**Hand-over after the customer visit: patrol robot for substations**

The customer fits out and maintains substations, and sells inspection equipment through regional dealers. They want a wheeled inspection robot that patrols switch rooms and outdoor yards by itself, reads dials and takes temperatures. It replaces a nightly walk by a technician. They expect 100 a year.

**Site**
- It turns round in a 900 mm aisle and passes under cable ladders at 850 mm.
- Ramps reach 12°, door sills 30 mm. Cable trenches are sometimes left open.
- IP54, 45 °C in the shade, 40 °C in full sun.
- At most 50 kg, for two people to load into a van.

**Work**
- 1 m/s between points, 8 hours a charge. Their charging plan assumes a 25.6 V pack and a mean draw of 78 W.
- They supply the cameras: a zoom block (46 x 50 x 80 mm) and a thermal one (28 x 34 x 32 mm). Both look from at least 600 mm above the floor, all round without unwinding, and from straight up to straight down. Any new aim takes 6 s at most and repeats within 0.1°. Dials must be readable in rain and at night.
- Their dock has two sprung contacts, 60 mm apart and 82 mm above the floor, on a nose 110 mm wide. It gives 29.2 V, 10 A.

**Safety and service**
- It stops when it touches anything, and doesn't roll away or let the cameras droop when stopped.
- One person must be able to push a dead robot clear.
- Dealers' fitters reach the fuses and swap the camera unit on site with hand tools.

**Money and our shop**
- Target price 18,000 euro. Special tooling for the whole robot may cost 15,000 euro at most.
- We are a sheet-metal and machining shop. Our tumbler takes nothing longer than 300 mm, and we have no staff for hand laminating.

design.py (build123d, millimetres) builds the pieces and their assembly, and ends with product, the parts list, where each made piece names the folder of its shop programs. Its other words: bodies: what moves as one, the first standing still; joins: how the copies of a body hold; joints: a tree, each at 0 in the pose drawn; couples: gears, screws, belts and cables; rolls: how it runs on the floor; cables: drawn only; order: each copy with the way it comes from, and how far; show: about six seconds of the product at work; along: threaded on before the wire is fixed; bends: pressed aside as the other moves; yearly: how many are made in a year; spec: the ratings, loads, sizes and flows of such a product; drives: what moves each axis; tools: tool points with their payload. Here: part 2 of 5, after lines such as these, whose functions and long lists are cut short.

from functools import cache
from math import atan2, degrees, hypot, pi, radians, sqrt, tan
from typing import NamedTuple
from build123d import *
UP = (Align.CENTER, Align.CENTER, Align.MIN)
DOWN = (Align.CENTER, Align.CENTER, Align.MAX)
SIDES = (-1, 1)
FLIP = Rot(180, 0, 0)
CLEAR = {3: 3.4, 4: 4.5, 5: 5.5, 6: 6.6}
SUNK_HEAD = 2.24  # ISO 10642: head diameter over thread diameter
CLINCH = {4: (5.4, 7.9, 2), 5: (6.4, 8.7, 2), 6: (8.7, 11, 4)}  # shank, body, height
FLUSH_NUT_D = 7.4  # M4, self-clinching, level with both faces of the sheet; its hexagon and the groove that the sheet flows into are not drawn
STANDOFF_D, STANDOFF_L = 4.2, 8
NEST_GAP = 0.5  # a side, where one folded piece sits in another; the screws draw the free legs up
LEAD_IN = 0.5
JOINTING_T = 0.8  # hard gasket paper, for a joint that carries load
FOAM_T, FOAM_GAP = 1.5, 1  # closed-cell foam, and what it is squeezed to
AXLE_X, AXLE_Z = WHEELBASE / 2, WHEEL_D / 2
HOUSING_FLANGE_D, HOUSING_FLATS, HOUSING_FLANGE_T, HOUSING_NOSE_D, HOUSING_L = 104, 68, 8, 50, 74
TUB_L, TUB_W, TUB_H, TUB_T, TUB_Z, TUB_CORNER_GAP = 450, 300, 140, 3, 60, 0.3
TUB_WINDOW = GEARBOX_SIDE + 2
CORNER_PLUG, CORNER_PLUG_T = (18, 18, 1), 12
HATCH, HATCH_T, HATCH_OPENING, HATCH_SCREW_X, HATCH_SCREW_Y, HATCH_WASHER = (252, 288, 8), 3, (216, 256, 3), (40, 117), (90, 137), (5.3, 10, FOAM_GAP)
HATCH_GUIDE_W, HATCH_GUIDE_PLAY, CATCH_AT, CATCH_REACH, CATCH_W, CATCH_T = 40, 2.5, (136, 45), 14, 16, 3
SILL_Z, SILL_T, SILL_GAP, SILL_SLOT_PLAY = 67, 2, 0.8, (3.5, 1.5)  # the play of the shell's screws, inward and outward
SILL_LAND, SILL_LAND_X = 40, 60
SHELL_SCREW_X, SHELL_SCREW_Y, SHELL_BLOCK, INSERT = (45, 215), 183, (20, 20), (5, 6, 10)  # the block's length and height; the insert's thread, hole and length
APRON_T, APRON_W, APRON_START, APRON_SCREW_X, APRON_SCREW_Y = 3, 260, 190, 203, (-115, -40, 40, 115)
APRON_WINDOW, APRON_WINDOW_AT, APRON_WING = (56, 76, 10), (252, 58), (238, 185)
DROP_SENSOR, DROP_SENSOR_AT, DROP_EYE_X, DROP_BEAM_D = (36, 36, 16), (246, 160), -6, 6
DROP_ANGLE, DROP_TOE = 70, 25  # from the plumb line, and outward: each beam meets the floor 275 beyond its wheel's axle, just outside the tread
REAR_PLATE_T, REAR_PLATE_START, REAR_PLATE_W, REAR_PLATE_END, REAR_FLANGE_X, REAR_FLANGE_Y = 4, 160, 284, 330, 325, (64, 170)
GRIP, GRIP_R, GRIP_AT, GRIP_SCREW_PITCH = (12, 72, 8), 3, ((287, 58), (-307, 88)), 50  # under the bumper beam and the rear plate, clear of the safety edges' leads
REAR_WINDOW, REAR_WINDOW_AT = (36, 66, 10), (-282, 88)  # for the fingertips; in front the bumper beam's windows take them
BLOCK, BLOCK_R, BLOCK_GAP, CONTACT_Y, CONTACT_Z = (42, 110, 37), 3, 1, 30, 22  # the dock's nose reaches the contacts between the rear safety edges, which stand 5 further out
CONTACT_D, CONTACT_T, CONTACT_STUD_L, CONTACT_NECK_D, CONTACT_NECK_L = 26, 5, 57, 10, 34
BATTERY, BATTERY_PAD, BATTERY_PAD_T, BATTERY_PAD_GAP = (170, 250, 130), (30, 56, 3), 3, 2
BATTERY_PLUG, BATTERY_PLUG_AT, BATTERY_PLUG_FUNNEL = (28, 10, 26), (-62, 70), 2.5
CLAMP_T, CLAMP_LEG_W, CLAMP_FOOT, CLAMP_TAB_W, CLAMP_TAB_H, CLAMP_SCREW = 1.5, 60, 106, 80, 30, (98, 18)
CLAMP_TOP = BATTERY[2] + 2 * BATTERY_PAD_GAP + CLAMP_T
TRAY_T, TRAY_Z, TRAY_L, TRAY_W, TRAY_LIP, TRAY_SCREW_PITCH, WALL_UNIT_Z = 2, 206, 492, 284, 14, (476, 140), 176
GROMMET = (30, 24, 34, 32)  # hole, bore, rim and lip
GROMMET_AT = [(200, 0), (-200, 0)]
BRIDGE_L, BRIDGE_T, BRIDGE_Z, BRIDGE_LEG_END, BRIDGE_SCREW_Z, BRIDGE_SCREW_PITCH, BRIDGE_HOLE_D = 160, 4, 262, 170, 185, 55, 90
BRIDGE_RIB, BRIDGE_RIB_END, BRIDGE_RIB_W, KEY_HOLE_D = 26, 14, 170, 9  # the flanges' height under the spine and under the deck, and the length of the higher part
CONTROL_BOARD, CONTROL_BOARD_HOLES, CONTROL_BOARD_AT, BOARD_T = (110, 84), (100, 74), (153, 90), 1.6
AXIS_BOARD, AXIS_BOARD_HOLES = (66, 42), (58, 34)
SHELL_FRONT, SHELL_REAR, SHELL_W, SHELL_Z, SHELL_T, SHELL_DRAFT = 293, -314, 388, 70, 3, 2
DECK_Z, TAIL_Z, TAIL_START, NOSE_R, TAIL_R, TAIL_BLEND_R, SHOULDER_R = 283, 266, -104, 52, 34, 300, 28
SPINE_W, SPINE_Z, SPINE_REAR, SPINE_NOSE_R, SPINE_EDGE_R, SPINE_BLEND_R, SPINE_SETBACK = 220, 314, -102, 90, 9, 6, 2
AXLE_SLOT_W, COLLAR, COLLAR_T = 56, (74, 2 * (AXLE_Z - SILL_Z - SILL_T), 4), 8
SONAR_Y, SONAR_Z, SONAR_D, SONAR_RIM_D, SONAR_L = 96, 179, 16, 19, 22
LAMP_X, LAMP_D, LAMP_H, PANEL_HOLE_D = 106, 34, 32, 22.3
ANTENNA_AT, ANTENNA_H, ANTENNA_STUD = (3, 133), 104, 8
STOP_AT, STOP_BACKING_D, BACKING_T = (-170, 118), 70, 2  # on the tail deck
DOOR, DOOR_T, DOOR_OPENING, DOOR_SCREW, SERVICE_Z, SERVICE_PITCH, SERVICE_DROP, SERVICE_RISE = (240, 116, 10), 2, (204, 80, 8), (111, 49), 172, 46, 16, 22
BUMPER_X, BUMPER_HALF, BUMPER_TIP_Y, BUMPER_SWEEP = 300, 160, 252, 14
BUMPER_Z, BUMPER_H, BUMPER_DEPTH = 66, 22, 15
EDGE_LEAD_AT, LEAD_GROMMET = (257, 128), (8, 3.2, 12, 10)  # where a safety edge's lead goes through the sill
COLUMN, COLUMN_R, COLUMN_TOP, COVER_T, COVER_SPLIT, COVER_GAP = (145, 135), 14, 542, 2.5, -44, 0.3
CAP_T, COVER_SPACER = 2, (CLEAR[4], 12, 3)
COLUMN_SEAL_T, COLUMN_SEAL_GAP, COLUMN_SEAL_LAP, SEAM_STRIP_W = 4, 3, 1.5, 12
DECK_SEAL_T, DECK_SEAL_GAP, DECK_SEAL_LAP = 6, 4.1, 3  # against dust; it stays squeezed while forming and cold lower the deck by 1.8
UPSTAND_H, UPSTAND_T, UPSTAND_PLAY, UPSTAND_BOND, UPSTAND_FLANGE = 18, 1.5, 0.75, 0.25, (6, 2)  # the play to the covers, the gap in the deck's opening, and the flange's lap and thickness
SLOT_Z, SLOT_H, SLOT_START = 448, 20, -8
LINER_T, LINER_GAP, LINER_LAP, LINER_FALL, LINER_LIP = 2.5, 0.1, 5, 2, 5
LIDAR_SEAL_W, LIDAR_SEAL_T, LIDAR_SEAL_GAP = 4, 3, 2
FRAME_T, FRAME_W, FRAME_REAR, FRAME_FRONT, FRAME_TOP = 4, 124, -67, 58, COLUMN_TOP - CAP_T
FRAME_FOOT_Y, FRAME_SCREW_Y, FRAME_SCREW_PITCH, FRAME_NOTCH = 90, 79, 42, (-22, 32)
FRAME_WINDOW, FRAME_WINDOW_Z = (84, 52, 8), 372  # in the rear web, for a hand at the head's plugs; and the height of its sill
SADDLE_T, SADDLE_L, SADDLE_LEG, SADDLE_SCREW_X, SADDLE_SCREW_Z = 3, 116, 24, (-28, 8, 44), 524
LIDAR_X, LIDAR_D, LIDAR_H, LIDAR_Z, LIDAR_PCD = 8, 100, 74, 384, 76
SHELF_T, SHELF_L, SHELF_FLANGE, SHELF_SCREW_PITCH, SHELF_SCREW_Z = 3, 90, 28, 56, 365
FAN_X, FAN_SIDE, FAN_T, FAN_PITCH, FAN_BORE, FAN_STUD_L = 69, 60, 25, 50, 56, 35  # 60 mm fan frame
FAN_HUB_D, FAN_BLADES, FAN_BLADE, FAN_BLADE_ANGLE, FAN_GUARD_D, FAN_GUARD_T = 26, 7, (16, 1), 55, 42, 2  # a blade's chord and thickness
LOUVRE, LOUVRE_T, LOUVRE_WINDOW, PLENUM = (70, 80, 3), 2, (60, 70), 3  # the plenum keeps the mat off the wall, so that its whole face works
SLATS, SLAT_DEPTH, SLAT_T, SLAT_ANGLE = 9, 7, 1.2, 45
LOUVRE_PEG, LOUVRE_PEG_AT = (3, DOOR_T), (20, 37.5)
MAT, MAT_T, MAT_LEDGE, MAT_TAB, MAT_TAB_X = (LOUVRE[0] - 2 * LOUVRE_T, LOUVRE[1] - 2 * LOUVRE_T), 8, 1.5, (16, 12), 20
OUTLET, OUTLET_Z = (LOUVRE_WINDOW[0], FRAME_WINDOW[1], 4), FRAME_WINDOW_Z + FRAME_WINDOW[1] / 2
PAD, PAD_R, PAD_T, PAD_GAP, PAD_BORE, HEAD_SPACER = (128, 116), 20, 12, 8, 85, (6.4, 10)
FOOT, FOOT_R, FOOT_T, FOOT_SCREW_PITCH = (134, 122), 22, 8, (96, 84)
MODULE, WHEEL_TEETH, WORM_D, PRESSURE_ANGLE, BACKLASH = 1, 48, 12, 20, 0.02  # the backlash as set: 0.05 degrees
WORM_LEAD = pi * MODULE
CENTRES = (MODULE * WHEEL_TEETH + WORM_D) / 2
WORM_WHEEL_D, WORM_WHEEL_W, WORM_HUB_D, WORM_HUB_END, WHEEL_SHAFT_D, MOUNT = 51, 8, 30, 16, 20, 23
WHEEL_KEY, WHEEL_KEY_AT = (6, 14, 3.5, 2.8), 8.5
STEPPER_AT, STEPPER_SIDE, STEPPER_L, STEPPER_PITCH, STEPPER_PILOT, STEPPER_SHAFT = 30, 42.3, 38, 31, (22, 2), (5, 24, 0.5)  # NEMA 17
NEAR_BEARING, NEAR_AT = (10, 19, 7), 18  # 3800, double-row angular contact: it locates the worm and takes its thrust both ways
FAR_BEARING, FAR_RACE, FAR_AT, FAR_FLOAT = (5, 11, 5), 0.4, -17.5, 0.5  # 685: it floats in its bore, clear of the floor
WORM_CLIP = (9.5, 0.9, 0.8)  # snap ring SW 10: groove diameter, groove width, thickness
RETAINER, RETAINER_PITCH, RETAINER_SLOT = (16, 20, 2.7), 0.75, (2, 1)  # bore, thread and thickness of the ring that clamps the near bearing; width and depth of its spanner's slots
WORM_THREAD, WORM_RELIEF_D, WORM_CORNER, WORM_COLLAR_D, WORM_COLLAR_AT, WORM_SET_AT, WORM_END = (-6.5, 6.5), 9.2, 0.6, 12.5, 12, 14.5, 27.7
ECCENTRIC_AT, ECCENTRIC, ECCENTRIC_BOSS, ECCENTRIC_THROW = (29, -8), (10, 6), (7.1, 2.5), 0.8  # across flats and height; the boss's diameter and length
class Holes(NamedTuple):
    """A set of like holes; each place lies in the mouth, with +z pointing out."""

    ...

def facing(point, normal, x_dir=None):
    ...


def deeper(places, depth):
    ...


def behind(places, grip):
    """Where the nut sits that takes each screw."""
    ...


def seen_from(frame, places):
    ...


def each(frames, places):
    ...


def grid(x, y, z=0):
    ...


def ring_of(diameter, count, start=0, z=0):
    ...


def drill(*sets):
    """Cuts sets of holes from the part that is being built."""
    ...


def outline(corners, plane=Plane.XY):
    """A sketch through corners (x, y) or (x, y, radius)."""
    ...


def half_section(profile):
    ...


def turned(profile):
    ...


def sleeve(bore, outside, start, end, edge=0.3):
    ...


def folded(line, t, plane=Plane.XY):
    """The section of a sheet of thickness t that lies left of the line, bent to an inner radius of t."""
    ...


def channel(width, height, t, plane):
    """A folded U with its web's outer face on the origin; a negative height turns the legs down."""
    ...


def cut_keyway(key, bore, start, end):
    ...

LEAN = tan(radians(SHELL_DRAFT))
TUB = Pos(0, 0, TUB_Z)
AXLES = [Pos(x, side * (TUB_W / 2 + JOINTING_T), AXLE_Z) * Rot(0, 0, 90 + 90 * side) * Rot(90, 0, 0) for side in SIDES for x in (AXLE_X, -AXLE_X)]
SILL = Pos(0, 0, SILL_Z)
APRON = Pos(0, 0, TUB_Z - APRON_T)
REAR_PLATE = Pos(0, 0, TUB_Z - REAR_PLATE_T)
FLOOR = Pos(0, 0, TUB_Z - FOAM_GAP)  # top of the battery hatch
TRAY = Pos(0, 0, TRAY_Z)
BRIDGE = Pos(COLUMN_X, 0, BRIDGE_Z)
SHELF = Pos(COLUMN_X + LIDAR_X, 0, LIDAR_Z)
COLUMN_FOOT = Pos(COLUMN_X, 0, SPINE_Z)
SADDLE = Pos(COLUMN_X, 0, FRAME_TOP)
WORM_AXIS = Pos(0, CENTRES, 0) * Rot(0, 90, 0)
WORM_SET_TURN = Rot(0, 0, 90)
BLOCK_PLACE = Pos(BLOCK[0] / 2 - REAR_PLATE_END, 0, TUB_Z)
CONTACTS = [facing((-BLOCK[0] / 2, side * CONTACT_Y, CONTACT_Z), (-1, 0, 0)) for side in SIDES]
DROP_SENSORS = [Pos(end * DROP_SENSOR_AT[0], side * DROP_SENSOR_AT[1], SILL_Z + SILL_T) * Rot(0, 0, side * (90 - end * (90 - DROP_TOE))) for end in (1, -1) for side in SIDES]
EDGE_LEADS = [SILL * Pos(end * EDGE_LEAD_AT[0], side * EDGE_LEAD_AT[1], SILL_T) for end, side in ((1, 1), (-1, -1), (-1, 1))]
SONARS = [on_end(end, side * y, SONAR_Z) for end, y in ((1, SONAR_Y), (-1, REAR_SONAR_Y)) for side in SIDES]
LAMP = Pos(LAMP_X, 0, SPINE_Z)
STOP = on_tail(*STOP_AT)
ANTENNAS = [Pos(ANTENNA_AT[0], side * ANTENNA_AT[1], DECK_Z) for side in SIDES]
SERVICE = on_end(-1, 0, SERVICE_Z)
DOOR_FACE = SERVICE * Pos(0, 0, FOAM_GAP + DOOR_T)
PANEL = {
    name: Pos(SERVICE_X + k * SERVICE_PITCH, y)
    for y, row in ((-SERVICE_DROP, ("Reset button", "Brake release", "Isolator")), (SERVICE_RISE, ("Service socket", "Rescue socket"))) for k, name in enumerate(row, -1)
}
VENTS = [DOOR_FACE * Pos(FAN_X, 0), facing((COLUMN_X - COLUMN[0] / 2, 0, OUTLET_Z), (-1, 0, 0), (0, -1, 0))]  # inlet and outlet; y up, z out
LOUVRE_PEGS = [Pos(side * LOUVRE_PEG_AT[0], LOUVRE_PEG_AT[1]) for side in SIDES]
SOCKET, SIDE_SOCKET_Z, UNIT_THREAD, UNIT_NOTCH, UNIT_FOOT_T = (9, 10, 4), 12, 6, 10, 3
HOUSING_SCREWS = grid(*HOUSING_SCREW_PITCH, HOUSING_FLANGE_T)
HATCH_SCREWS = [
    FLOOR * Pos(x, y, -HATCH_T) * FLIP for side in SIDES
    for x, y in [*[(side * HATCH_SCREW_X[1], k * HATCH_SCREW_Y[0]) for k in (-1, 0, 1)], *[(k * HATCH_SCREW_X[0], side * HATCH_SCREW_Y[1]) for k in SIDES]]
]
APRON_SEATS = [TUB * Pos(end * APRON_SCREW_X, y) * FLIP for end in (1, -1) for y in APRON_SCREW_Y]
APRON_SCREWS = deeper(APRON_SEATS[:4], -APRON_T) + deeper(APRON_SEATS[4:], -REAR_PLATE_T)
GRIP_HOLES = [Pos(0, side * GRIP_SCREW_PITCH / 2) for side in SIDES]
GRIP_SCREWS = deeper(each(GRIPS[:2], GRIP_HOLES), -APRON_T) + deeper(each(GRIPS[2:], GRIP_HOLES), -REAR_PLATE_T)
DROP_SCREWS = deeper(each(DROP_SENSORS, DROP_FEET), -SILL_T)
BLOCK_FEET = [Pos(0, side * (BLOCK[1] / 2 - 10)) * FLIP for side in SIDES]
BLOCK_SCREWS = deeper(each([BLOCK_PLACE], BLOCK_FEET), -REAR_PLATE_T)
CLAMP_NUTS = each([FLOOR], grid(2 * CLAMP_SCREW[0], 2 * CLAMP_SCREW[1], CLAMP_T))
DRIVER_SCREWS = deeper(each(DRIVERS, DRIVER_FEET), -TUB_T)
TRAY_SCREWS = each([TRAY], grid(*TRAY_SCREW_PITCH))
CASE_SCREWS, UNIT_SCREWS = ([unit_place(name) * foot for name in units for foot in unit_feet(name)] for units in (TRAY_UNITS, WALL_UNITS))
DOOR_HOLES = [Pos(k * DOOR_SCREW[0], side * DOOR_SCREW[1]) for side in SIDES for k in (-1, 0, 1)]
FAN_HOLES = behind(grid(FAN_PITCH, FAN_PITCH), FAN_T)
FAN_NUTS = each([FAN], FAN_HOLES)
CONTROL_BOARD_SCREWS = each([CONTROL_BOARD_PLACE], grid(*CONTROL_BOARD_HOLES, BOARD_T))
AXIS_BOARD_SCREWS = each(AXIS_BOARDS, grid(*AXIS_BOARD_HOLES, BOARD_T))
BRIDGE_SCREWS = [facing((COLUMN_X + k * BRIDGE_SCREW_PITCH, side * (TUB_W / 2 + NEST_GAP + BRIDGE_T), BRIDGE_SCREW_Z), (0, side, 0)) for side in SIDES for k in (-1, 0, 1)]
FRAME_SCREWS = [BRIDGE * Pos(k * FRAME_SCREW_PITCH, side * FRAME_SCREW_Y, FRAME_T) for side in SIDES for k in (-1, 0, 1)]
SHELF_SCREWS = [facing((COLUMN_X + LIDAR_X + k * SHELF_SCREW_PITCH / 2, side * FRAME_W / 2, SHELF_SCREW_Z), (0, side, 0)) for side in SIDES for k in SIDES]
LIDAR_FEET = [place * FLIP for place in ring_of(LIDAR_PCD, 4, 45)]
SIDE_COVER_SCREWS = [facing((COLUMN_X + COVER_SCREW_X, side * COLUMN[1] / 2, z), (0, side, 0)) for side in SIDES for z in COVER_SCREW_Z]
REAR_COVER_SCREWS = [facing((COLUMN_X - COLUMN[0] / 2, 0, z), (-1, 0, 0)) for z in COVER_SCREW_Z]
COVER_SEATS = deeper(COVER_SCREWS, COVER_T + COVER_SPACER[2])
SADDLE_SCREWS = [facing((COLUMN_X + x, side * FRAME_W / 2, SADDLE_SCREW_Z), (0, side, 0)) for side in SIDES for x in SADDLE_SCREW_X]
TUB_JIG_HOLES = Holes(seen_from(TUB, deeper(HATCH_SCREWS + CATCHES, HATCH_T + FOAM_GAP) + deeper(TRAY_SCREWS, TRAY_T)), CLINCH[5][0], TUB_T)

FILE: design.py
def make_chassis_tub():
    """The end walls turn outward at the top, and the tray lies on them. Tongues in the floor's opening guide the battery to its socket."""
    # The four upright corners are seam welded and dressed; they are drawn with their root gap
    ledge = TRAY_Z - TRAY_T - TUB_T - TUB_Z
    half = [(TUB_L / 2, 0), (TUB_L / 2, ledge), (TRAY_L / 2, ledge)]
    with BuildPart() as tub:
        extrude(channel(TUB_W, TUB_H, TUB_T, Plane.YZ), amount=TUB_L / 2 - 3 * TUB_T, both=True)
        extrude(folded([*[(-x, z) for x, z in half[::-1]], *half], TUB_T, Plane.XZ), amount=TUB_W / 2 - 3 * TUB_T, both=True)
        inset, rise = 2 * (TUB_T + TUB_CORNER_GAP), 3 * TUB_T
        for side in SIDES:
            with Locations((0, side * (TUB_W - TUB_T) / 2, rise)):
                Box(TUB_L - inset, TUB_T, TUB_H - rise, align=UP)
            with Locations((side * (TUB_L - TUB_T) / 2, 0, rise)):
                Box(TUB_T, TUB_W - inset, ledge - 2 * TUB_T - rise, align=UP)
        with BuildSketch(Plane.XZ):
            with Locations(*[(side * AXLE_X, AXLE_Z - TUB_Z) for side in SIDES]):
                RectangleRounded(TUB_WINDOW, TUB_WINDOW, TUB_T)
        extrude(amount=TUB_W, both=True, mode=Mode.SUBTRACT)
        with BuildSketch():
            RectangleRounded(*HATCH_OPENING)
            with GridLocations(HATCH_OPENING[0], 2 * HATCH_SCREW_Y[0], 2, 2):
                RectangleRounded(HATCH_OPENING[0] - BATTERY[0] - 2 * HATCH_GUIDE_PLAY, HATCH_GUIDE_W, TUB_T, mode=Mode.SUBTRACT)
        extrude(amount=TUB_T, mode=Mode.SUBTRACT)
        nuts = deeper(each(AXLES, HOUSING_SCREWS), HOUSING_FLANGE_T + JOINTING_T) + deeper(BRIDGE_SCREWS, BRIDGE_T + NEST_GAP) + APRON_SEATS
        drill(
            Holes(seen_from(TUB, nuts), CLINCH[6][0], TUB_T), TUB_JIG_HOLES,
            Holes(seen_from(TUB, DRIVER_SCREWS), CLEAR[4], TUB_T), Holes(seen_from(TUB, deeper(UNIT_SCREWS, UNIT_FOOT_T)), CLINCH[4][0], TUB_T),
        )
    return tub.part


def make_corner_plug():
    """Shuts the bend relief in a corner of the tub."""
    with BuildPart() as plug:
        with BuildSketch():
            RectangleRounded(*CORNER_PLUG)
        extrude(amount=CORNER_PLUG_T)
    return plug.part


def make_battery_hatch():
    """The battery is clamped to it, and comes out with it from below."""
    with BuildPart() as hatch:
        with BuildSketch():
            RectangleRounded(*HATCH)
        extrude(amount=-HATCH_T)
        drill(Holes(seen_from(FLOOR, HATCH_SCREWS), CLEAR[5], HATCH_T), Holes(seen_from(FLOOR, deeper(CLAMP_NUTS, CLAMP_T)), 5, HATCH_T))
    return hatch.part


def make_hatch_catch():
    """A turn button that its screw clamps: two of them carry the hatch while its screws are out."""
    with BuildPart() as catch:
        with BuildSketch():
            with Locations((-CATCH_REACH / 2, 0)):
                SlotCenterToCenter(CATCH_REACH, CATCH_W)
            Circle(CLEAR[5] / 2, mode=Mode.SUBTRACT)
        extrude(amount=CATCH_T)
    return catch.part


def make_hatch_gasket():
    """A washer in each hole takes the screw's force."""
    with BuildPart() as gasket:
        with BuildSketch():
            RectangleRounded(*HATCH)
            RectangleRounded(*HATCH_OPENING, mode=Mode.SUBTRACT)
            with Locations(*[(screw.position.X, screw.position.Y) for screw in HATCH_SCREWS]):
                Circle(HATCH_WASHER[1] / 2, mode=Mode.SUBTRACT)
        extrude(amount=FOAM_T)
    return gasket.part


def sill_outline():
    with BuildSketch() as plan:
        with Locations(((SHELL_FRONT + SHELL_REAR) / 2, 0)):
            RectangleRounded(SHELL_FRONT - SHELL_REAR, SHELL_W, SHOULDER_R)
    return plan.sketch


def block_room():
    with BuildSketch() as room:
        with Locations((BLOCK_PLACE.position.X, 0)):
            RectangleRounded(BLOCK[0] + 2 * BLOCK_GAP, BLOCK[1] + 2 * BLOCK_GAP, BLOCK_R + BLOCK_GAP)
    return room.sketch


def drop_slots(sensors, z, t):
    """Where the drop sensors' beams cross a plate of thickness t that lies at the height z."""
    slant = tan(radians(DROP_ANGLE))
    x = DROP_EYE_X + (SILL_Z + SILL_T - z - t / 2) * slant
    with BuildSketch() as slots:
        with Locations(*each(sensors, [Pos(round(x), 0, -SILL_Z - SILL_T)])):
            SlotOverall(round(DROP_BEAM_D * hypot(1, slant) + t * slant + 3), 2 * DROP_BEAM_D)
    return slots.sketch


def make_sill():
    """A frame round the tub that closes the shell from below. It goes over the tub's round bottom edges, lies on packers and is pushed home against its three lands for welding."""
    inward, outward = SILL_SLOT_PLAY
    with BuildPart() as sill:
        with BuildSketch():
            add(sill_outline())
            RectangleRounded(TUB_L + 2 * SILL_GAP, TUB_W + 2 * SILL_GAP, 1, mode=Mode.SUBTRACT)
            with Locations(*[(side * SILL_LAND_X, TUB_W / 2 + SILL_GAP) for side in SIDES]):
                Rectangle(SILL_LAND, 2 * SILL_GAP)
            with Locations((TUB_L / 2 + SILL_GAP, 0)):
                Rectangle(2 * SILL_GAP, SILL_LAND)
            add(block_room(), mode=Mode.SUBTRACT)
            add(drop_slots(DROP_SENSORS, SILL_Z, SILL_T), mode=Mode.SUBTRACT)
            with Locations(*[(end * x, side * (SHELL_SCREW_Y + (outward - inward) / 2)) for end in SIDES for side in SIDES for x in SHELL_SCREW_X]):
                SlotCenterToCenter(inward + outward, CLEAR[5], rotation=90, mode=Mode.SUBTRACT)
        extrude(amount=SILL_T)
        drill(Holes(seen_from(SILL, DROP_SCREWS), CLEAR[3], SILL_T), Holes(seen_from(SILL, EDGE_LEADS), LEAD_GROMMET[0], SILL_T))
    return sill.part


def make_sill_tape():
    with BuildPart() as tape:
        with BuildSketch():
            add(sill_outline())
            offset(amount=-SHELL_T, mode=Mode.SUBTRACT)
            add(block_room(), mode=Mode.SUBTRACT)
        extrude(amount=FOAM_T)
    return tape.part


def make_block_tape():
    """Lines the sill's notch, and is squeezed against the contact block."""
    with BuildPart() as tape:
        with BuildSketch():
            add(block_room())
            offset(amount=-FOAM_T, mode=Mode.SUBTRACT)
        extrude(amount=-SHELL_T)
        split(bisect_by=Plane.YZ.offset(SHELL_REAR))
    return tape.part


BLOCK_COLLAR_W, BLOCK_COLLAR_T, BLOCK_COLLAR_GAP = 12, 4, 3
BLOCK_NOTCH = (BLOCK[1] + 2 * BLOCK_COLLAR_GAP, TUB_Z + BLOCK[2] + BLOCK_COLLAR_GAP - SHELL_Z)


def make_block_collar():
    """Lines the shell's notch, and is squeezed against the contact block."""
    with BuildPart() as collar:
        with BuildSketch():
            Rectangle(*BLOCK_NOTCH, align=(Align.CENTER, Align.MIN))
            Rectangle(BLOCK_NOTCH[0] - 2 * BLOCK_COLLAR_T, BLOCK_NOTCH[1] - BLOCK_COLLAR_T, align=(Align.CENTER, Align.MIN), mode=Mode.SUBTRACT)
        extrude(amount=BLOCK_COLLAR_W)
    return collar.part


def make_axle_collar():
    """A splash baffle behind the shell's notch, round a bearing housing."""
    with BuildPart() as collar:
        with BuildSketch():
            RectangleRounded(*COLLAR)
            Circle(HOUSING_NOSE_D / 2, mode=Mode.SUBTRACT)
        extrude(amount=COLLAR_T)
    return collar.part


def apron_windows():
    with BuildSketch() as windows:
        with Locations(*[(APRON_WINDOW_AT[0], side * APRON_WINDOW_AT[1]) for side in SIDES]):
            RectangleRounded(*APRON_WINDOW)
    return windows.sketch


def bumper_line(x):
    """The bumper in plan, from right to left, x ahead of the middle."""
    back = (BUMPER_TIP_Y - BUMPER_HALF) * tan(radians(BUMPER_SWEEP))
    return [(x - back, -BUMPER_TIP_Y), (x, -BUMPER_HALF), (x, BUMPER_HALF), (x - back, BUMPER_TIP_Y)]


def make_bumper_beam():
    """A plate with three upturned flanges; it runs out to the tips, and stiffens the swept ends."""
    line, height = [Vector(point) for point in bumper_line(BUMPER_X)], BUMPER_Z + BUMPER_H - TUB_Z + APRON_T
    *_, kink, tip = bumper_line(BUMPER_X - 3 * APRON_T)
    half = [(APRON_START, APRON_W / 2, 5), (*APRON_WING, 10), (tip[0] - 2, APRON_WING[1] + 8, 10), (tip[0] - 6, tip[1] - 3, 2), (*tip, 3), kink]
    with BuildPart() as beam:
        extrude(outline([*half, *[(x, -y, *radius) for x, y, *radius in half[::-1]]]), amount=APRON_T)
        for start, end in zip(line, line[1:]):
            plane = Plane((start + end) / 2, x_dir=(end - start).cross(Vector(0, 0, 1)), z_dir=start - end)
            extrude(folded([(-4 * APRON_T, 0), (0, 0), (0, height)], APRON_T, plane), amount=(end - start).length / 2 - 2 * APRON_T, both=True)
        extrude(apron_windows(), amount=APRON_T, mode=Mode.SUBTRACT)
        extrude(drop_slots(DROP_SENSORS[:2], TUB_Z - APRON_T, APRON_T), amount=APRON_T, mode=Mode.SUBTRACT)
        drill(Holes(seen_from(APRON, APRON_SCREWS[:4]), CLEAR[6], APRON_T), Holes([Pos(*EDGE_LEAD_AT, APRON_T)], LEAD_GROMMET[2], APRON_T))
        drill(Holes(seen_from(APRON, GRIP_SCREWS[:4]), CLEAR[5], APRON_T))
    return beam.part


def edge_strip(plan):
    """A safety edge that is stuck on by its back, which faces -x."""
    with BuildPart() as edge:
        extrude(outline(plan), amount=BUMPER_H)
        back = edge.faces().sort_by(Axis.X).filter_by(lambda face: face.normal_at().X < -0.9)
        fillet(edge.edges().filter_by(Plane.XY) - back.edges(), 7)
    return edge.part


def make_safety_edge():
    inner, outer = bumper_line(BUMPER_X), bumper_line(BUMPER_X + BUMPER_DEPTH)
    return edge_strip([inner[0], (*outer[0], 10), (*outer[1], 60), (*outer[2], 60), (*outer[3], 10), inner[3], (*inner[2], 2 * APRON_T), (*inner[1], 2 * APRON_T)])


def make_rear_edge():
    half = (REAR_FLANGE_Y[1] - REAR_FLANGE_Y[0]) / 2
    return edge_strip([(0, -half), (BUMPER_DEPTH, -half, 10), (BUMPER_DEPTH, half, 10), (0, half)])


def make_rear_plate():
    """It laps far under the tub's floor, carries the contact block on a tongue, and has a flange on each side for a safety edge."""
    (inner, outer), root, tongue = REAR_FLANGE_Y, 3 * REAR_PLATE_T - REAR_FLANGE_X, BLOCK[1] / 2 + 3
    half = [(-REAR_PLATE_START, REAR_PLATE_W / 2, 5), (-TUB_L / 2 - 20, REAR_PLATE_W / 2, 30), (root + REAR_PLATE_T, outer), (root, outer), (root, tongue), (-REAR_PLATE_END, tongue, 3)]
    flange = folded([(-REAR_FLANGE_X, BUMPER_Z + BUMPER_H - REAR_PLATE.position.Z), (-REAR_FLANGE_X, 0), (root, 0)], REAR_PLATE_T, Plane.XZ)
    with BuildPart() as plate:
        extrude(outline([*half, *[(x, -y, *radius) for x, y, *radius in half[::-1]]]), amount=REAR_PLATE_T)
        for side in SIDES:
            extrude(Pos(0, side * (inner + outer) / 2) * flange, amount=(outer - inner) / 2, both=True)
        with BuildSketch(), Locations(*[(REAR_WINDOW_AT[0], side * REAR_WINDOW_AT[1]) for side in SIDES]):
            RectangleRounded(*REAR_WINDOW)
        extrude(amount=REAR_PLATE_T, mode=Mode.SUBTRACT)
        drill(
            Holes(seen_from(REAR_PLATE, APRON_SCREWS[4:]), CLEAR[6], REAR_PLATE_T), Holes(seen_from(REAR_PLATE, BLOCK_SCREWS + GRIP_SCREWS[4:]), CLEAR[5], REAR_PLATE_T),
            Holes([Pos(-EDGE_LEAD_AT[0], side * EDGE_LEAD_AT[1], REAR_PLATE_T) for side in SIDES], LEAD_GROMMET[2], REAR_PLATE_T),
        )
    return plate.part


def make_lifting_grip():
    """Fingers lift under it and hook into the window behind it, so the load presses it onto its plate."""
    with BuildPart() as grip:
        Box(*GRIP, align=DOWN)
        fillet(grip.edges().filter_by(Axis.Y).group_by(Axis.Z)[0], GRIP_R)
        drill(Holes(GRIP_HOLES, 5, GRIP[2], tapped=True))
    return grip.part


BLOCK_HOLES = [  # behind each contact's seat a wall stands, for its washer and nut
    Holes(BLOCK_FEET, 5, 15, tapped=True, blind=True), Holes(CONTACTS, CONTACT_NECK_D, CONTACT_NECK_L + 1), Holes(CONTACTS, CLEAR[6], BLOCK[0]),
]


def make_contact_block():
    with BuildPart() as block:
        Box(*BLOCK, align=UP)
        fillet(block.edges().filter_by(Axis.Z), BLOCK_R)
        drill(*BLOCK_HOLES)
    return block.part


CONTACT_PROFILE = [
    (0, -CONTACT_STUD_L), (6, -CONTACT_STUD_L, 0.7), (6, -CONTACT_NECK_L), (CONTACT_NECK_D + 0.08, -CONTACT_NECK_L, LEAD_IN), (CONTACT_NECK_D + 0.08, 0),
    (CONTACT_D, 0, 0.3), (CONTACT_D, CONTACT_T, 2), (0, CONTACT_T),
]
CONTACT_THREAD_L = 19


def make_charge_contact():
    with BuildPart() as contact:
        revolve(half_section(CONTACT_PROFILE), Axis.Z)
    return contact.part


def make_battery_clamp():
    leg, tab = BATTERY[0] / 2 + 0.5, BATTERY[1] + 1 + 2 * CLAMP_T
    with BuildPart() as clamp:
        extrude(folded([(-CLAMP_FOOT, 0), (-leg, 0), (-leg, CLAMP_TOP - CLAMP_T), (leg, CLAMP_TOP - CLAMP_T), (leg, 0), (CLAMP_FOOT, 0)], CLAMP_T, Plane.XZ), amount=CLAMP_LEG_W / 2, both=True)
        extrude(channel(tab, -CLAMP_TAB_H, CLAMP_T, Plane.YZ.shift_origin((0, 0, CLAMP_TOP))), amount=CLAMP_TAB_W / 2, both=True)
        drill(Holes(seen_from(FLOOR, CLAMP_NUTS), CLEAR[5], CLAMP_T))
    return clamp.part


def make_battery_pad():
    with BuildPart() as pad:
        with BuildSketch():
            RectangleRounded(*BATTERY_PAD)
        extrude(amount=BATTERY_PAD_T)
    return pad.part


def make_battery():
    """Its shrouded plug, with both poles and the gauge's CAN pins, mates with the socket on the tray as the hatch goes home, so it has no leads."""
    with BuildPart() as battery:
        Box(*BATTERY, align=UP)
        fillet(battery.edges(), 4)
        with Locations((*BATTERY_PLUG_AT, BATTERY[2])):
            Box(*BATTERY_PLUG, align=UP)
        chamfer(battery.edges().group_by(Axis.Z)[-1], 1.5)
    return battery.part


def make_electronics_tray():
    with BuildPart() as tray:
        extrude(channel(TRAY_W, TRAY_LIP, TRAY_T, Plane.YZ.shift_origin((0, 0, -TRAY_T))), amount=TRAY_L / 2, both=True)
        with BuildSketch(), Locations(BATTERY_PLUG_AT):
            RectangleRounded(BATTERY_PLUG[0] + 2 * BATTERY_PLUG_FUNNEL + 1, BATTERY_PLUG[1] + 2 * BATTERY_PLUG_FUNNEL + 1, 1)
        extrude(amount=-TRAY_T, mode=Mode.SUBTRACT)
        drill(
            Holes(seen_from(TRAY, TRAY_SCREWS), CLEAR[6], TRAY_T), Holes(seen_from(TRAY, deeper(CASE_SCREWS, UNIT_FOOT_T)), CLINCH[4][0], TRAY_T),
            Holes(seen_from(TRAY, deeper(CONTROL_BOARD_SCREWS, BOARD_T + STANDOFF_L - TRAY_T)), STANDOFF_D, TRAY_T), Holes([Pos(*at) for at in GROMMET_AT], GROMMET[0], TRAY_T),
        )
    return tray.part


def make_deck_bridge():
    """It carries the column. Its front and rear edges are turned up as beams from leg to leg; a key reaches the units below through the small holes."""
    width, relief = TUB_W + 2 * (NEST_GAP + BRIDGE_T), 3 * BRIDGE_T
    step = BRIDGE_RIB_W / 2 + BRIDGE_RIB - BRIDGE_RIB_END
    rib = [(width / 2, -BRIDGE_T), (width / 2, BRIDGE_RIB_END), (step, BRIDGE_RIB_END, 8), (BRIDGE_RIB_W / 2, BRIDGE_RIB, 8)]
    keys = [Pos(x, y) for x, y, _ in (screw.position for screw in seen_from(BRIDGE, CASE_SCREWS)) if abs(x) < BRIDGE_L / 2 and abs(y) > FRAME_FOOT_Y]
    with BuildPart() as bridge:
        extrude(channel(BRIDGE_L, BRIDGE_RIB + BRIDGE_T, BRIDGE_T, Plane.XZ.shift_origin((0, 0, -BRIDGE_T))), amount=width / 2 - relief, both=True)
        extrude(outline([*rib, *[(-y, *rest) for y, *rest in rib[::-1]]], Plane.YZ), amount=BRIDGE_L, both=True, mode=Mode.INTERSECT)
        extrude(channel(width, BRIDGE_LEG_END - BRIDGE_Z, BRIDGE_T, Plane.YZ), amount=BRIDGE_L / 2 - relief, both=True)
        drill(
            Holes(seen_from(BRIDGE, BRIDGE_SCREWS), CLEAR[6], BRIDGE_T), Holes(seen_from(BRIDGE, deeper(FRAME_SCREWS, FRAME_T)), CLINCH[6][0], BRIDGE_T),
            Holes([Pos(0, 0)], BRIDGE_HOLE_D, BRIDGE_T), Holes(keys, KEY_HOLE_D, BRIDGE_T),
        )
    return bridge.part


def make_board(size, holes):
    with BuildPart() as board:
        with BuildSketch():
            RectangleRounded(*size, 2)
            with GridLocations(*holes, 2, 2):
                Circle(1.6, mode=Mode.SUBTRACT)
        extrude(amount=BOARD_T)
    return board.part


def make_control_board():
    return make_board(CONTROL_BOARD, CONTROL_BOARD_HOLES)

def make_axis_board():
    return make_board(AXIS_BOARD, AXIS_BOARD_HOLES)


# ================================================================ shell
def loaf(corners, width, edge_r, wall):
    """A body of that side view, with drafted flanks and rounded edges, made smaller all round by wall."""
    foot = corners[0][1]
    with BuildPart() as body:
        side_view = outline(corners, Plane.XZ)
        extrude(offset(side_view, -wall, kind=Kind.INTERSECTION, mode=Mode.PRIVATE) if wall else side_view, amount=width, both=True)
        flank = [(width / 2 - wall - LEAN * (z - SHELL_Z), z) for z in (0, 2 * SPINE_Z)]
        extrude(outline([*flank, *[(-y, z) for y, z in flank[::-1]]], Plane.YZ), amount=2 * SHELL_FRONT, both=True, mode=Mode.INTERSECT)
        flanks = [face for face in body.faces() if abs(face.normal_at().Y) > 0.9]
        fillet([edge for face in flanks for edge in face.edges() if edge.center().Z > foot + wall + 1], edge_r - wall)
    return body.part


@cache
def shell_form(wall, bottom):
    """The shell's outside, or with wall its inside, down to the height bottom."""
    def end(x, z, *radius):
        return (x - (LEAN if x > 0 else -LEAN) * (z - SHELL_Z), z, *radius)

    nose = SHELL_FRONT - SPINE_SETBACK
    with BuildPart() as form:
        add(loaf([end(SHELL_REAR, 10), end(SHELL_REAR, TAIL_Z, TAIL_R), (TAIL_START, DECK_Z, TAIL_BLEND_R), end(SHELL_FRONT, DECK_Z, NOSE_R), end(SHELL_FRONT, 10)], SHELL_W, SHOULDER_R, wall))
        add(loaf([end(SPINE_REAR, SONAR_Z), end(SPINE_REAR, SPINE_Z, SPINE_EDGE_R + 1), end(nose, SPINE_Z, SPINE_NOSE_R), end(nose, SONAR_Z)], SPINE_W, SPINE_EDGE_R, wall))
        fillet(form.edges(Select.NEW).filter_by_position(Axis.Z, SONAR_Z, SPINE_Z), SPINE_BLEND_R + 0.8 * wall)
        split(bisect_by=Plane.XY.offset(bottom))
    return form.part


def column_section(inset=0):
    with BuildSketch() as section:
        RectangleRounded(COLUMN[0] - 2 * inset, COLUMN[1] - 2 * inset, COLUMN_R - inset)
    return section.sketch


def column_opening():
    return column_section(COVER_T + UPSTAND_PLAY - UPSTAND_BOND)


NOTCH_W = 16
NOTCHES = [  # in the rim: place, length and height
    *[(Pos(end * AXLE_X, side * (SHELL_W / 2 - 2.5), SHELL_Z), AXLE_SLOT_W, AXLE_Z + AXLE_SLOT_W / 2 - SHELL_Z) for side in SIDES for end in SIDES],
    (Pos(SHELL_REAR + 2, 0, SHELL_Z) * Rot(0, 0, 90), *BLOCK_NOTCH),
]
SHELL_HOLES = [Holes(places, d, SHELL_T + 1) for places, d in (
    ([LAMP, STOP], PANEL_HOLE_D), (ANTENNAS, ANTENNA_STUD + 0.5), (SONARS, SONAR_D + 0.3), (each([SERVICE], DOOR_HOLES), CLEAR[5]),
)]


def door_opening():
    with BuildSketch() as opening:
        RectangleRounded(*DOOR_OPENING)
    return opening.sketch


def make_shell():
    # The outside lies on the tool. The wall is drawn at its mean, and is thicker toward the rim and thinner on the deck; every fitting takes 1.5 to 6
    with BuildPart() as shell:
        add(shell_form(0, SHELL_Z))
        add(shell_form(SHELL_T, SHELL_Z - 5), mode=Mode.SUBTRACT)
        extrude(COLUMN_FOOT * column_opening(), amount=10, both=True, mode=Mode.SUBTRACT)
        extrude(SERVICE * door_opening(), amount=2 * SHELL_T, both=True, mode=Mode.SUBTRACT)
        for place, length, height in NOTCHES:
            with BuildSketch(place):
                SlotOverall(length, NOTCH_W)
            extrude(amount=height, mode=Mode.SUBTRACT)
        drill(*SHELL_HOLES)
    return shell.part


SHELL_BLOCK_END = SHELL_W / 2 - SHELL_T * hypot(1, LEAN) - LEAN * (SILL_Z + SILL_T + SHELL_BLOCK[1] / 2 - SHELL_Z) - SHELL_SCREW_Y
SHELL_BLOCK_HOLE = Holes([FLIP], INSERT[1], INSERT[2] + 3, blind=True)


def make_shell_block():
    """Slid along the sill's slot until it meets the shell's flank, however thick that is, and bonded there."""
    length, height = SHELL_BLOCK
    with BuildPart() as block:
        side_view = [(-SHELL_BLOCK_END, 0), (SHELL_BLOCK_END + LEAN * height / 2, 0), (SHELL_BLOCK_END - LEAN * height / 2, height), (-SHELL_BLOCK_END, height)]
        extrude(outline(side_view, Plane.YZ), amount=length / 2, both=True)
        drill(SHELL_BLOCK_HOLE)
    return block.part


def make_stop_backing():
    """Spreads a blow on the stop button over the shell's wall."""
    with BuildPart() as backing:
        with BuildSketch():
            Circle(STOP_BACKING_D / 2)
            Circle(PANEL_HOLE_D / 2, mode=Mode.SUBTRACT)
        extrude(amount=-BACKING_T)
    return backing.part


def door_frame(thickness, hole):
    with BuildPart() as frame:
        with BuildSketch():
            RectangleRounded(*DOOR)
            add(door_opening(), mode=Mode.SUBTRACT)
        extrude(amount=-thickness)
        drill(Holes(DOOR_HOLES, hole, thickness))
    return frame.part


def make_panel_backing():
    """Bonded inside the shell, round the door's opening; it holds the door's nuts."""
    return door_frame(BACKING_T, CLINCH[5][0])


def make_door_gasket():
    """A washer in each hole takes the screw's force."""
    return door_frame(FOAM_T, HATCH_WASHER[1])


def make_service_door():
    with BuildPart() as door:
        with BuildSketch():
            RectangleRounded(*DOOR)
        extrude(amount=-DOOR_T)
        drill(Holes(DOOR_HOLES, CLEAR[5], DOOR_T), Holes(list(PANEL.values()), PANEL_HOLE_D, DOOR_T))
        inlet = seen_from(DOOR_FACE, VENTS[:1])
        drill(Holes(inlet, FAN_BORE, DOOR_T), Holes(each(inlet, LOUVRE_PEGS), CLEAR[3], DOOR_T), Holes(seen_from(DOOR_FACE, deeper(FAN_NUTS, FAN_T)), 4, DOOR_T))
    return door.part


# ================================================================ column
FRAME_SHELF_HOLES = Holes(seen_from(BRIDGE, SHELF_SCREWS), CLEAR[4], FRAME_T, sink=4 * SUNK_HEAD)  # the heads lie flush, so that the shell's collar passes them
FRAME_SADDLE_HOLES = Holes(seen_from(BRIDGE, SADDLE_SCREWS), CLEAR[4], FRAME_T)
FRAME_COVER_HOLES = Holes(seen_from(BRIDGE, COVER_SEATS), 4, FRAME_T, tapped=True)
FRAME_STANDOFF_HOLES = Holes(seen_from(BRIDGE, behind(AXIS_BOARD_SCREWS[:4], BOARD_T + STANDOFF_L)), STANDOFF_D, FRAME_T)


def make_column_frame():
    half, height, bend = FRAME_W / 2, FRAME_TOP - BRIDGE_Z, 3 * FRAME_T
    with BuildPart() as frame:
        extrude(folded([(FRAME_FRONT, half), (FRAME_REAR, half), (FRAME_REAR, -half), (FRAME_FRONT, -half)], FRAME_T, Plane.XY.offset(bend)), amount=height - bend)
        for turn in (0, 180):
            side = Plane.YZ.rotated((0, 0, turn))
            extrude(folded([(half - FRAME_T, 2 * bend), (half - FRAME_T, 0), (FRAME_FOOT_Y, 0)], FRAME_T, side), amount=FRAME_SCREW_PITCH + 12, both=True)
        with BuildSketch(Plane.XZ):
            with Locations((FRAME_FRONT, SLOT_Z - BRIDGE_Z)):
                SlotOverall(2 * (FRAME_FRONT - FRAME_NOTCH[0]), FRAME_NOTCH[1])
        extrude(amount=FRAME_W, both=True, mode=Mode.SUBTRACT)
        with BuildSketch(Plane.YZ.offset(FRAME_REAR)):
            with Locations((0, FRAME_WINDOW_Z - BRIDGE_Z)):
                RectangleRounded(*FRAME_WINDOW, align=(Align.CENTER, Align.MIN))
        extrude(amount=FRAME_T, mode=Mode.SUBTRACT)
        drill(Holes(seen_from(BRIDGE, FRAME_SCREWS), CLEAR[6], FRAME_T), FRAME_SHELF_HOLES, FRAME_SADDLE_HOLES, FRAME_STANDOFF_HOLES, FRAME_COVER_HOLES)
    return frame.part


FRAME_INSERT_W = FRAME_W - 2 * (FRAME_T + NEST_GAP)


def make_head_saddle():
    """The head is built and tried on it, with its pan drive and slip ring, and drops into the column as one unit."""
    with BuildPart() as saddle:
        extrude(channel(FRAME_INSERT_W, -SADDLE_LEG, SADDLE_T, Plane.YZ), amount=SADDLE_L / 2, both=True)
        drill(
            Holes([Pos(0, 0)], PAD_BORE, SADDLE_T), Holes(grid(*FOOT_SCREW_PITCH), 6, SADDLE_T),
            Holes(seen_from(SADDLE, deeper(SADDLE_SCREWS, FRAME_T + NEST_GAP)), FLUSH_NUT_D, SADDLE_T),
        )
    return saddle.part


def make_lidar_shelf():
    with BuildPart() as shelf:
        extrude(channel(FRAME_INSERT_W, -SHELF_FLANGE, SHELF_T, Plane.YZ), amount=SHELF_L / 2, both=True)
        drill(
            Holes(seen_from(SHELF, deeper(SHELF_SCREWS, FRAME_T + NEST_GAP)), CLINCH[4][0], SHELF_T), Holes(deeper(LIDAR_FEET, -SHELF_T), CLEAR[4], SHELF_T),
            Holes([Pos(0, 0)], 40, SHELF_T),
        )
    return shelf.part


LIDAR_SOCKETS = [Pos(0, side * 9, -8) * FLIP for side in SIDES]


def make_lidar():
    hood = SLOT_Z - SLOT_H - LIDAR_Z
    with BuildPart() as lidar:
        revolve(half_section([(0, 0), (LIDAR_D + 3, 0, 1), (LIDAR_D + 3, hood, 1), (LIDAR_D, hood), (LIDAR_D, LIDAR_H, 1), (0, LIDAR_H)]), Axis.Z)
        with Locations(*LIDAR_SOCKETS):
            Cylinder(6, 10, align=DOWN)
        drill(Holes(LIDAR_FEET, 4, 8))
    return lidar.part


def column_cover(keep, screws):
    """One side of the column's split. Its lower edge is a skirt round the collar's upstand."""
    height = FRAME_TOP - COLUMN_SEAL_GAP - SPINE_Z
    with BuildPart() as cover:
        extrude(Pos(0, 0, DECK_SEAL_GAP) * column_section(), amount=height - DECK_SEAL_GAP)
        extrude(column_section(COVER_T), amount=height, mode=Mode.SUBTRACT)
        with BuildSketch(Plane.XZ):
            with Locations((COLUMN[0], SLOT_Z - SPINE_Z)):
                RectangleRounded(2 * (COLUMN[0] - SLOT_START), SLOT_H, 6)
        extrude(amount=COLUMN[1], both=True, mode=Mode.SUBTRACT)
        drill(Holes(seen_from(COLUMN_FOOT, screws), CLEAR[4], COVER_T))
        split(bisect_by=Plane.YZ.offset(COVER_SPLIT + (COVER_GAP if keep == Keep.TOP else 0)), keep=keep)
    return cover.part


def make_column_cover():
    return column_cover(Keep.TOP, SIDE_COVER_SCREWS)


def make_column_back():
    """The cooling air leaves through it, behind the frame's window."""
    outlet = seen_from(COLUMN_FOOT, VENTS[1:])
    with BuildPart() as back:
        add(column_cover(Keep.BOTTOM, REAR_COVER_SCREWS))
        with BuildSketch(*outlet):
            RectangleRounded(*OUTLET)
        extrude(amount=-COVER_T, mode=Mode.SUBTRACT)
        drill(Holes(each(outlet, LOUVRE_PEGS), CLEAR[3], COVER_T))
    return back.part


LINER_BORE = LIDAR_D + 2 * LIDAR_SEAL_GAP
LINER_VIEW = (LINER_FALL - SLOT_H / 2, SLOT_H / 2 - LINER_LIP)  # floor and roof, next to the lidar


def make_slot_liner():
    """Floor and roof of the slot, round the front half of the lidar. The floor falls outward, and the roof has a drip lip."""
    side, lip, reach = COLUMN[1] / 2, LINER_BORE + 2 * LINER_T, 2 * hypot(COLUMN[0] / 2 - LIDAR_X, COLUMN[1] / 2)
    floor, roof = LINER_VIEW
    posts = [(COLUMN[0], side), (SLOT_START, side), (SLOT_START, side - 2 * COVER_T), (LIDAR_X + LIDAR_SEAL_W, lip / 2)]
    with BuildPart() as view:
        with Locations((LIDAR_X, 0)):
            add(turned([(0, floor), (LINER_BORE, floor), (reach, -SLOT_H / 2), (reach, SLOT_H / 2), (lip, SLOT_H / 2), (lip, roof), (0, roof)]))
        extrude(outline([*posts, *[(x, -y) for x, y in posts[::-1]]]), amount=SLOT_H, both=True, mode=Mode.INTERSECT)
    with BuildPart() as liner:
        extrude(column_section(COVER_T + LINER_GAP), amount=SLOT_H / 2 + LINER_T, both=True)
        split(bisect_by=Plane.YZ.offset(SLOT_START - LINER_T))
        add(view.part, mode=Mode.SUBTRACT)
        for d, top in ((LINER_BORE, SLOT_H / 2 + LEAD_IN), (LIDAR_D - 2 * LINER_LAP, SLOT_H)):
            with BuildSketch(Plane.XY.offset(top)), Locations((LIDAR_X - LIDAR_D / 2, 0)):
                SlotCenterToCenter(LIDAR_D, d)
            extrude(amount=-2 * SLOT_H, mode=Mode.SUBTRACT)
    return liner.part


def make_lidar_seal():
    """A closed frame of tape in the liner's bore, level with its floor; the cover squeezes it onto the lidar all round the view."""
    floor, roof = LINER_VIEW
    with BuildPart() as seal:
        with BuildSketch(Plane.XY.offset(floor - LIDAR_SEAL_W)):
            Circle(LINER_BORE / 2)
            Circle(LINER_BORE / 2 - LIDAR_SEAL_T, mode=Mode.SUBTRACT)
        extrude(amount=roof - floor + 2 * LIDAR_SEAL_W)
        split(bisect_by=Plane.YZ)
        with Locations((LIDAR_SEAL_W, 0, floor)):
            Box(LINER_BORE, 2 * LINER_BORE, roof - floor, align=(Align.MIN, Align.CENTER, Align.MIN), mode=Mode.SUBTRACT)
    return seal.part


def make_cover_spacer():
    with BuildPart() as spacer:
        with BuildSketch():
            Circle(COVER_SPACER[1] / 2)
            Circle(COVER_SPACER[0] / 2, mode=Mode.SUBTRACT)
        extrude(amount=COVER_SPACER[2])
    return spacer.part


def under_the_head(plan, thickness, stud_hole):
    """A plate that the head's boss and studs go through."""
    with BuildPart() as plate:
        extrude(plan, amount=thickness)
        drill(Holes([Pos(0, 0, thickness)], PAD_BORE, thickness), Holes(grid(*FOOT_SCREW_PITCH, thickness), stud_hole, thickness))
    return plate.part


def make_column_cap():
    return under_the_head(column_section(), CAP_T, CLEAR[6])


def column_ring(thickness, lap):
    """A ring of foam that the covers' edge is pressed into."""
    with BuildPart() as seal:
        extrude(column_section(-lap), amount=thickness)
        extrude(column_section(COVER_T + UPSTAND_PLAY), amount=thickness, mode=Mode.SUBTRACT)
    return seal.part


def make_column_seal():
    return column_ring(COLUMN_SEAL_T, COLUMN_SEAL_LAP)


def make_deck_seal():
    return column_ring(DECK_SEAL_T, DECK_SEAL_LAP)


def make_column_collar():
    """Bonded under the deck and into its opening. Its upstand rises inside the covers, so that water on the deck has no way in."""
    (lap, flange_t), outside = UPSTAND_FLANGE, COVER_T + UPSTAND_PLAY
    with BuildPart() as collar:
        extrude(Pos(0, 0, -SHELL_T) * column_section(outside - lap), amount=-flange_t)
        extrude(Pos(0, 0, -SHELL_T) * column_section(outside), amount=SHELL_T + UPSTAND_H)
        extrude(column_section(outside + UPSTAND_T), amount=UPSTAND_H, both=True, mode=Mode.SUBTRACT)
        chamfer(collar.faces().sort_by(Axis.Z)[0].inner_wires()[0].edges(), 1)
    return collar.part


def make_head_pad():
    return under_the_head(RectangleRounded(*PAD, PAD_R), PAD_T, HEAD_SPACER[1])


SEAM_STRIP_Z = (SPINE_Z + UPSTAND_H + 2, FRAME_TOP - COLUMN_SEAL_T)


def make_seam_strip():
    """Stuck along the back cover's edge, above the collar; the front cover laps its other half, and both squeeze it against the frame."""
    with BuildPart() as strip:
        with BuildSketch():
            Rectangle(SEAM_STRIP_W, SEAM_STRIP_Z[1] - SEAM_STRIP_Z[0])
        extrude(amount=COLUMN_SEAL_T)
    return strip.part


# ================================================================ cooling
def make_louvre():
    """Its slats overlap and fall outward against rain. The mat goes in through the slot below, which is also the drain. Both pegs are at the top, so it fits one way up."""
    (width, height), depth = LOUVRE_WINDOW, PLENUM + MAT_T + SLAT_DEPTH
    pitch, slope = height / (SLATS + 1), tan(radians(SLAT_ANGLE))
    edge, fall = (pitch - SLAT_T * hypot(1, slope)) / 2, SLAT_DEPTH * slope
    gap = outline([(-edge, depth), (edge, depth), (fall + edge, depth - SLAT_DEPTH), (fall - edge, depth - SLAT_DEPTH)], Plane.YZ)
    with BuildPart() as louvre:
        with BuildSketch():
            RectangleRounded(*LOUVRE)
        extrude(amount=depth)
        fillet(louvre.edges().group_by(Axis.Z)[-1], 1)
        Box(width, height, PLENUM, align=UP, mode=Mode.SUBTRACT)
        with Locations((0, 0, PLENUM)):
            Box(*MAT, MAT_T, align=UP, mode=Mode.SUBTRACT)
            Box(MAT[0] - 2 * MAT_LEDGE, LOUVRE[1], MAT_T, align=(Align.CENTER, Align.MAX, Align.MIN), mode=Mode.SUBTRACT)
        for k in range(SLATS + 1):
            extrude(Pos(0, (k - SLATS / 2) * pitch - fall / 2) * gap, amount=width / 2, both=True, mode=Mode.SUBTRACT)
        with Locations(*LOUVRE_PEGS):
            Cylinder(LOUVRE_PEG[0] / 2, LOUVRE_PEG[1], align=DOWN)
        chamfer(louvre.edges().group_by(Axis.Z)[0], LEAD_IN)
    return louvre.part


def make_filter_mat():
    """It stands on two ledges in the louvre, and is pulled out past them by its tab."""
    with BuildPart() as mat:
        with BuildSketch():
            Rectangle(*MAT)
            with Locations((MAT_TAB_X, -MAT[1] / 2)):
                Rectangle(*MAT_TAB, align=(Align.CENTER, Align.MAX))
        extrude(amount=MAT_T)
    return mat.part


FAN_SOCKET = Pos(0, (FAN_SIDE + SOCKET[2]) / 2, -FAN_T) * FLIP


def make_cooling_fan():
    """It blows toward -z, through its guard."""
    # The impeller is drawn in one with the frame, and its blades flat
    with BuildPart() as fan:
        with BuildSketch():
            RectangleRounded(FAN_SIDE, FAN_SIDE, 4)
            Circle(FAN_BORE / 2, mode=Mode.SUBTRACT)
        extrude(amount=-FAN_T)
        with BuildSketch(Plane.XY.offset(-FAN_T)):
            Circle((FAN_GUARD_D + FAN_GUARD_T) / 2)
            Circle((FAN_GUARD_D - FAN_GUARD_T) / 2, mode=Mode.SUBTRACT)
            for turn in (0, 90):
                Rectangle(FAN_SIDE, FAN_GUARD_T, rotation=turn)
        extrude(amount=FAN_GUARD_T)
        with Locations((0, 0, -FAN_T)):
            Cylinder(FAN_HUB_D / 2, FAN_T - 1, align=UP)
        with Locations(*ring_of(FAN_BORE - 4, FAN_BLADES, 0, -FAN_T / 2)):
            Box(FAN_BORE / 3, *FAN_BLADE, rotation=(FAN_BLADE_ANGLE, 0, 0), align=(Align.MAX, Align.CENTER, Align.CENTER))
        with Locations(FAN_SOCKET):
            Box(SOCKET[0], SOCKET[2], SOCKET[1], align=DOWN)
        drill(Holes(FAN_HOLES, CLEAR[4], FAN_T))
    return fan.part


# ================================================================ worm drive
def worm_groove():
    """Half widths of the worm's groove at its root and at its tip, and the two radii."""
    root, tip = WORM_D / 2 - 1.25 * MODULE, WORM_D / 2 + MODULE
    return [(WORM_LEAD / 4 + BACKLASH / 2 + (r - WORM_D / 2) * tan(radians(PRESSURE_ANGLE)), r) for r in (root, tip + 0.2)]


WORM_CLIP_AT = NEAR_AT + NEAR_BEARING[2]
WORM_CLIP_GROOVE = (WORM_CLIP_AT + WORM_CLIP[2] - WORM_CLIP[1], WORM_CLIP_AT + WORM_CLIP[2])  # the ring stands between the bearing and the groove's far wall
WORM_PROFILE = [
    (0, FAR_AT), (FAR_BEARING[0], FAR_AT, 0.3), (FAR_BEARING[0], FAR_AT + FAR_BEARING[2]), (6.8, FAR_AT + FAR_BEARING[2]), (6.8, WORM_THREAD[0], 0.8),
    (WORM_D + 2 * MODULE, WORM_THREAD[0]), (WORM_D + 2 * MODULE, WORM_THREAD[1]), (WORM_RELIEF_D, WORM_THREAD[1]), (WORM_RELIEF_D, WORM_COLLAR_AT, WORM_CORNER), (WORM_COLLAR_D, WORM_COLLAR_AT),
    (WORM_COLLAR_D, NEAR_AT), (NEAR_BEARING[0], NEAR_AT),
    (NEAR_BEARING[0], WORM_CLIP_GROOVE[0]), (WORM_CLIP[0], WORM_CLIP_GROOVE[0]), (WORM_CLIP[0], WORM_CLIP_GROOVE[1]), (NEAR_BEARING[0], WORM_CLIP_GROOVE[1]),
    (NEAR_BEARING[0], WORM_END, 0.3), (0, WORM_END),
]
WORM_SOCKET = Holes([Pos(0, 0, WORM_END)], STEPPER_SHAFT[0] + 0.02, 22.5, blind=True, reamed=True)
WORM_SET_HOLE = Holes([WORM_SET_TURN * facing((WORM_COLLAR_D / 2, 0, WORM_SET_AT), (1, 0, 0))], 3, WORM_COLLAR_D, tapped=True)


def make_worm():
    (foot, root), (mouth, tip) = worm_groove()
    start = WORM_LEAD / 4  # a groove faces the wheel in the mid plane
    with BuildPart() as turn:
        sweep(outline([(root, -foot), (tip, -mouth), (tip, mouth), (root, foot)], Plane.XZ), Edge.make_helix(WORM_LEAD, WORM_LEAD, WORM_D / 2), is_frenet=True)
    with BuildPart() as worm:
        revolve(half_section(WORM_PROFILE[:8] + [(0, WORM_THREAD[1])]), Axis.Z)
        for k in range(-3, 3):
            add(Pos(0, 0, start + k * WORM_LEAD) * turn.part, mode=Mode.SUBTRACT)
        revolve(half_section([(0, WORM_THREAD[1]), *WORM_PROFILE[7:]]), Axis.Z)
        drill(WORM_SOCKET, WORM_SET_HOLE)
    return worm.part


def tooth_gap(z):
    """The gap between two of the wheel's teeth at the height z: what the worm's thread leaves free as the two roll together."""
    pitch_r, slope, lead = MODULE * WHEEL_TEETH / 2, tan(radians(PRESSURE_ANGLE)), WORM_LEAD / (2 * pi)
    floor, start = (sqrt((WORM_D / 2 + height * MODULE) ** 2 - z**2) for height in (1.25, 1))
    top = CENTRES - WORM_WHEEL_D / 2 - 0.1

    def thread(flank, reach):
        """The worm's flank, so far from its axis toward the wheel."""
        return Vector(flank * (WORM_LEAD / 4 - (hypot(reach, z) - WORM_D / 2) * slope) - lead * atan2(z, reach), CENTRES - reach, z)

    def tooth(flank, reach):
        """The point of the wheel that it touches: there the normal goes through the pitch point."""
        point, r = thread(flank, reach), hypot(reach, z)
        x = (point.Y - pitch_r) / (lead * z / r**2 - flank * slope * reach / r)
        return Vector(x, point.Y, z).rotate(Axis.Z, degrees((x - point.X) / pitch_r))

    left, right = ([tooth(flank, start + (top - start) * k / 4) for k in range(5)] for flank in SIDES)
    with BuildLine() as gap:
        Polyline(left[0], thread(-1, floor), thread(1, floor), right[0])
        Spline(*right)
        Line(right[-1], left[-1])
        Spline(*left[::-1])
    return Face(gap.wire())


def make_worm_wheel():
    """Its rim is throated and its teeth wrap round the worm, so that they bear along a line across the face."""
    bore, half = WHEEL_SHAFT_D + 0.02, WORM_WHEEL_W / 2
    with BuildPart() as gap:
        loft([tooth_gap((half + 0.1) * k / 3) for k in range(-3, 4)])
    with BuildPart() as wheel:
        revolve(half_section([(bore, -half, LEAD_IN), (WORM_WHEEL_D, -half), (WORM_WHEEL_D, half), (WORM_HUB_D, half), (WORM_HUB_D, WORM_HUB_END, LEAD_IN), (bore, WORM_HUB_END, LEAD_IN)]), Axis.Z)
        Torus(CENTRES, WORM_D / 2 - MODULE, mode=Mode.SUBTRACT)
        with PolarLocations(0, WHEEL_TEETH, 180 / WHEEL_TEETH):
            add(gap.part, mode=Mode.SUBTRACT)
        cut_keyway(WHEEL_KEY, WHEEL_SHAFT_D, -half, WORM_HUB_END)
    return wheel.part


RETAINER_PROFILE = sleeve(*RETAINER[:2], 0, RETAINER[2])


def make_bearing_retainer():
    """Screwed into the bracket, it clamps the near bearing's outer ring to the shoulder, whatever the ring's width; the motor stands clear of it."""
    with BuildPart() as ring:
        revolve(half_section(RETAINER_PROFILE), Axis.Z)
        with Locations((0, 0, RETAINER[2])):
            Box(2 * RETAINER[1], *RETAINER_SLOT, align=DOWN, mode=Mode.SUBTRACT)
    return ring.part


def make_eccentric():
    with BuildPart() as eccentric:
        with BuildSketch(), Locations((ECCENTRIC_THROW, 0)):
            RegularPolygon(ECCENTRIC[0] / 2, 6, major_radius=False)
        extrude(amount=ECCENTRIC[1])
        with Locations((ECCENTRIC_THROW, 0)):
            Cylinder(ECCENTRIC_BOSS[0] / 2, ECCENTRIC_BOSS[1], align=DOWN)
        drill(Holes([Pos(0, 0, ECCENTRIC[1])], 5.05, ECCENTRIC[1] + ECCENTRIC_BOSS[1]))
    return eccentric.part


BRACKET_PILOT = Holes([WORM_AXIS * Pos(0, 0, STEPPER_AT)], STEPPER_PILOT[0] + 0.04, STEPPER_PILOT[1] + 0.1)
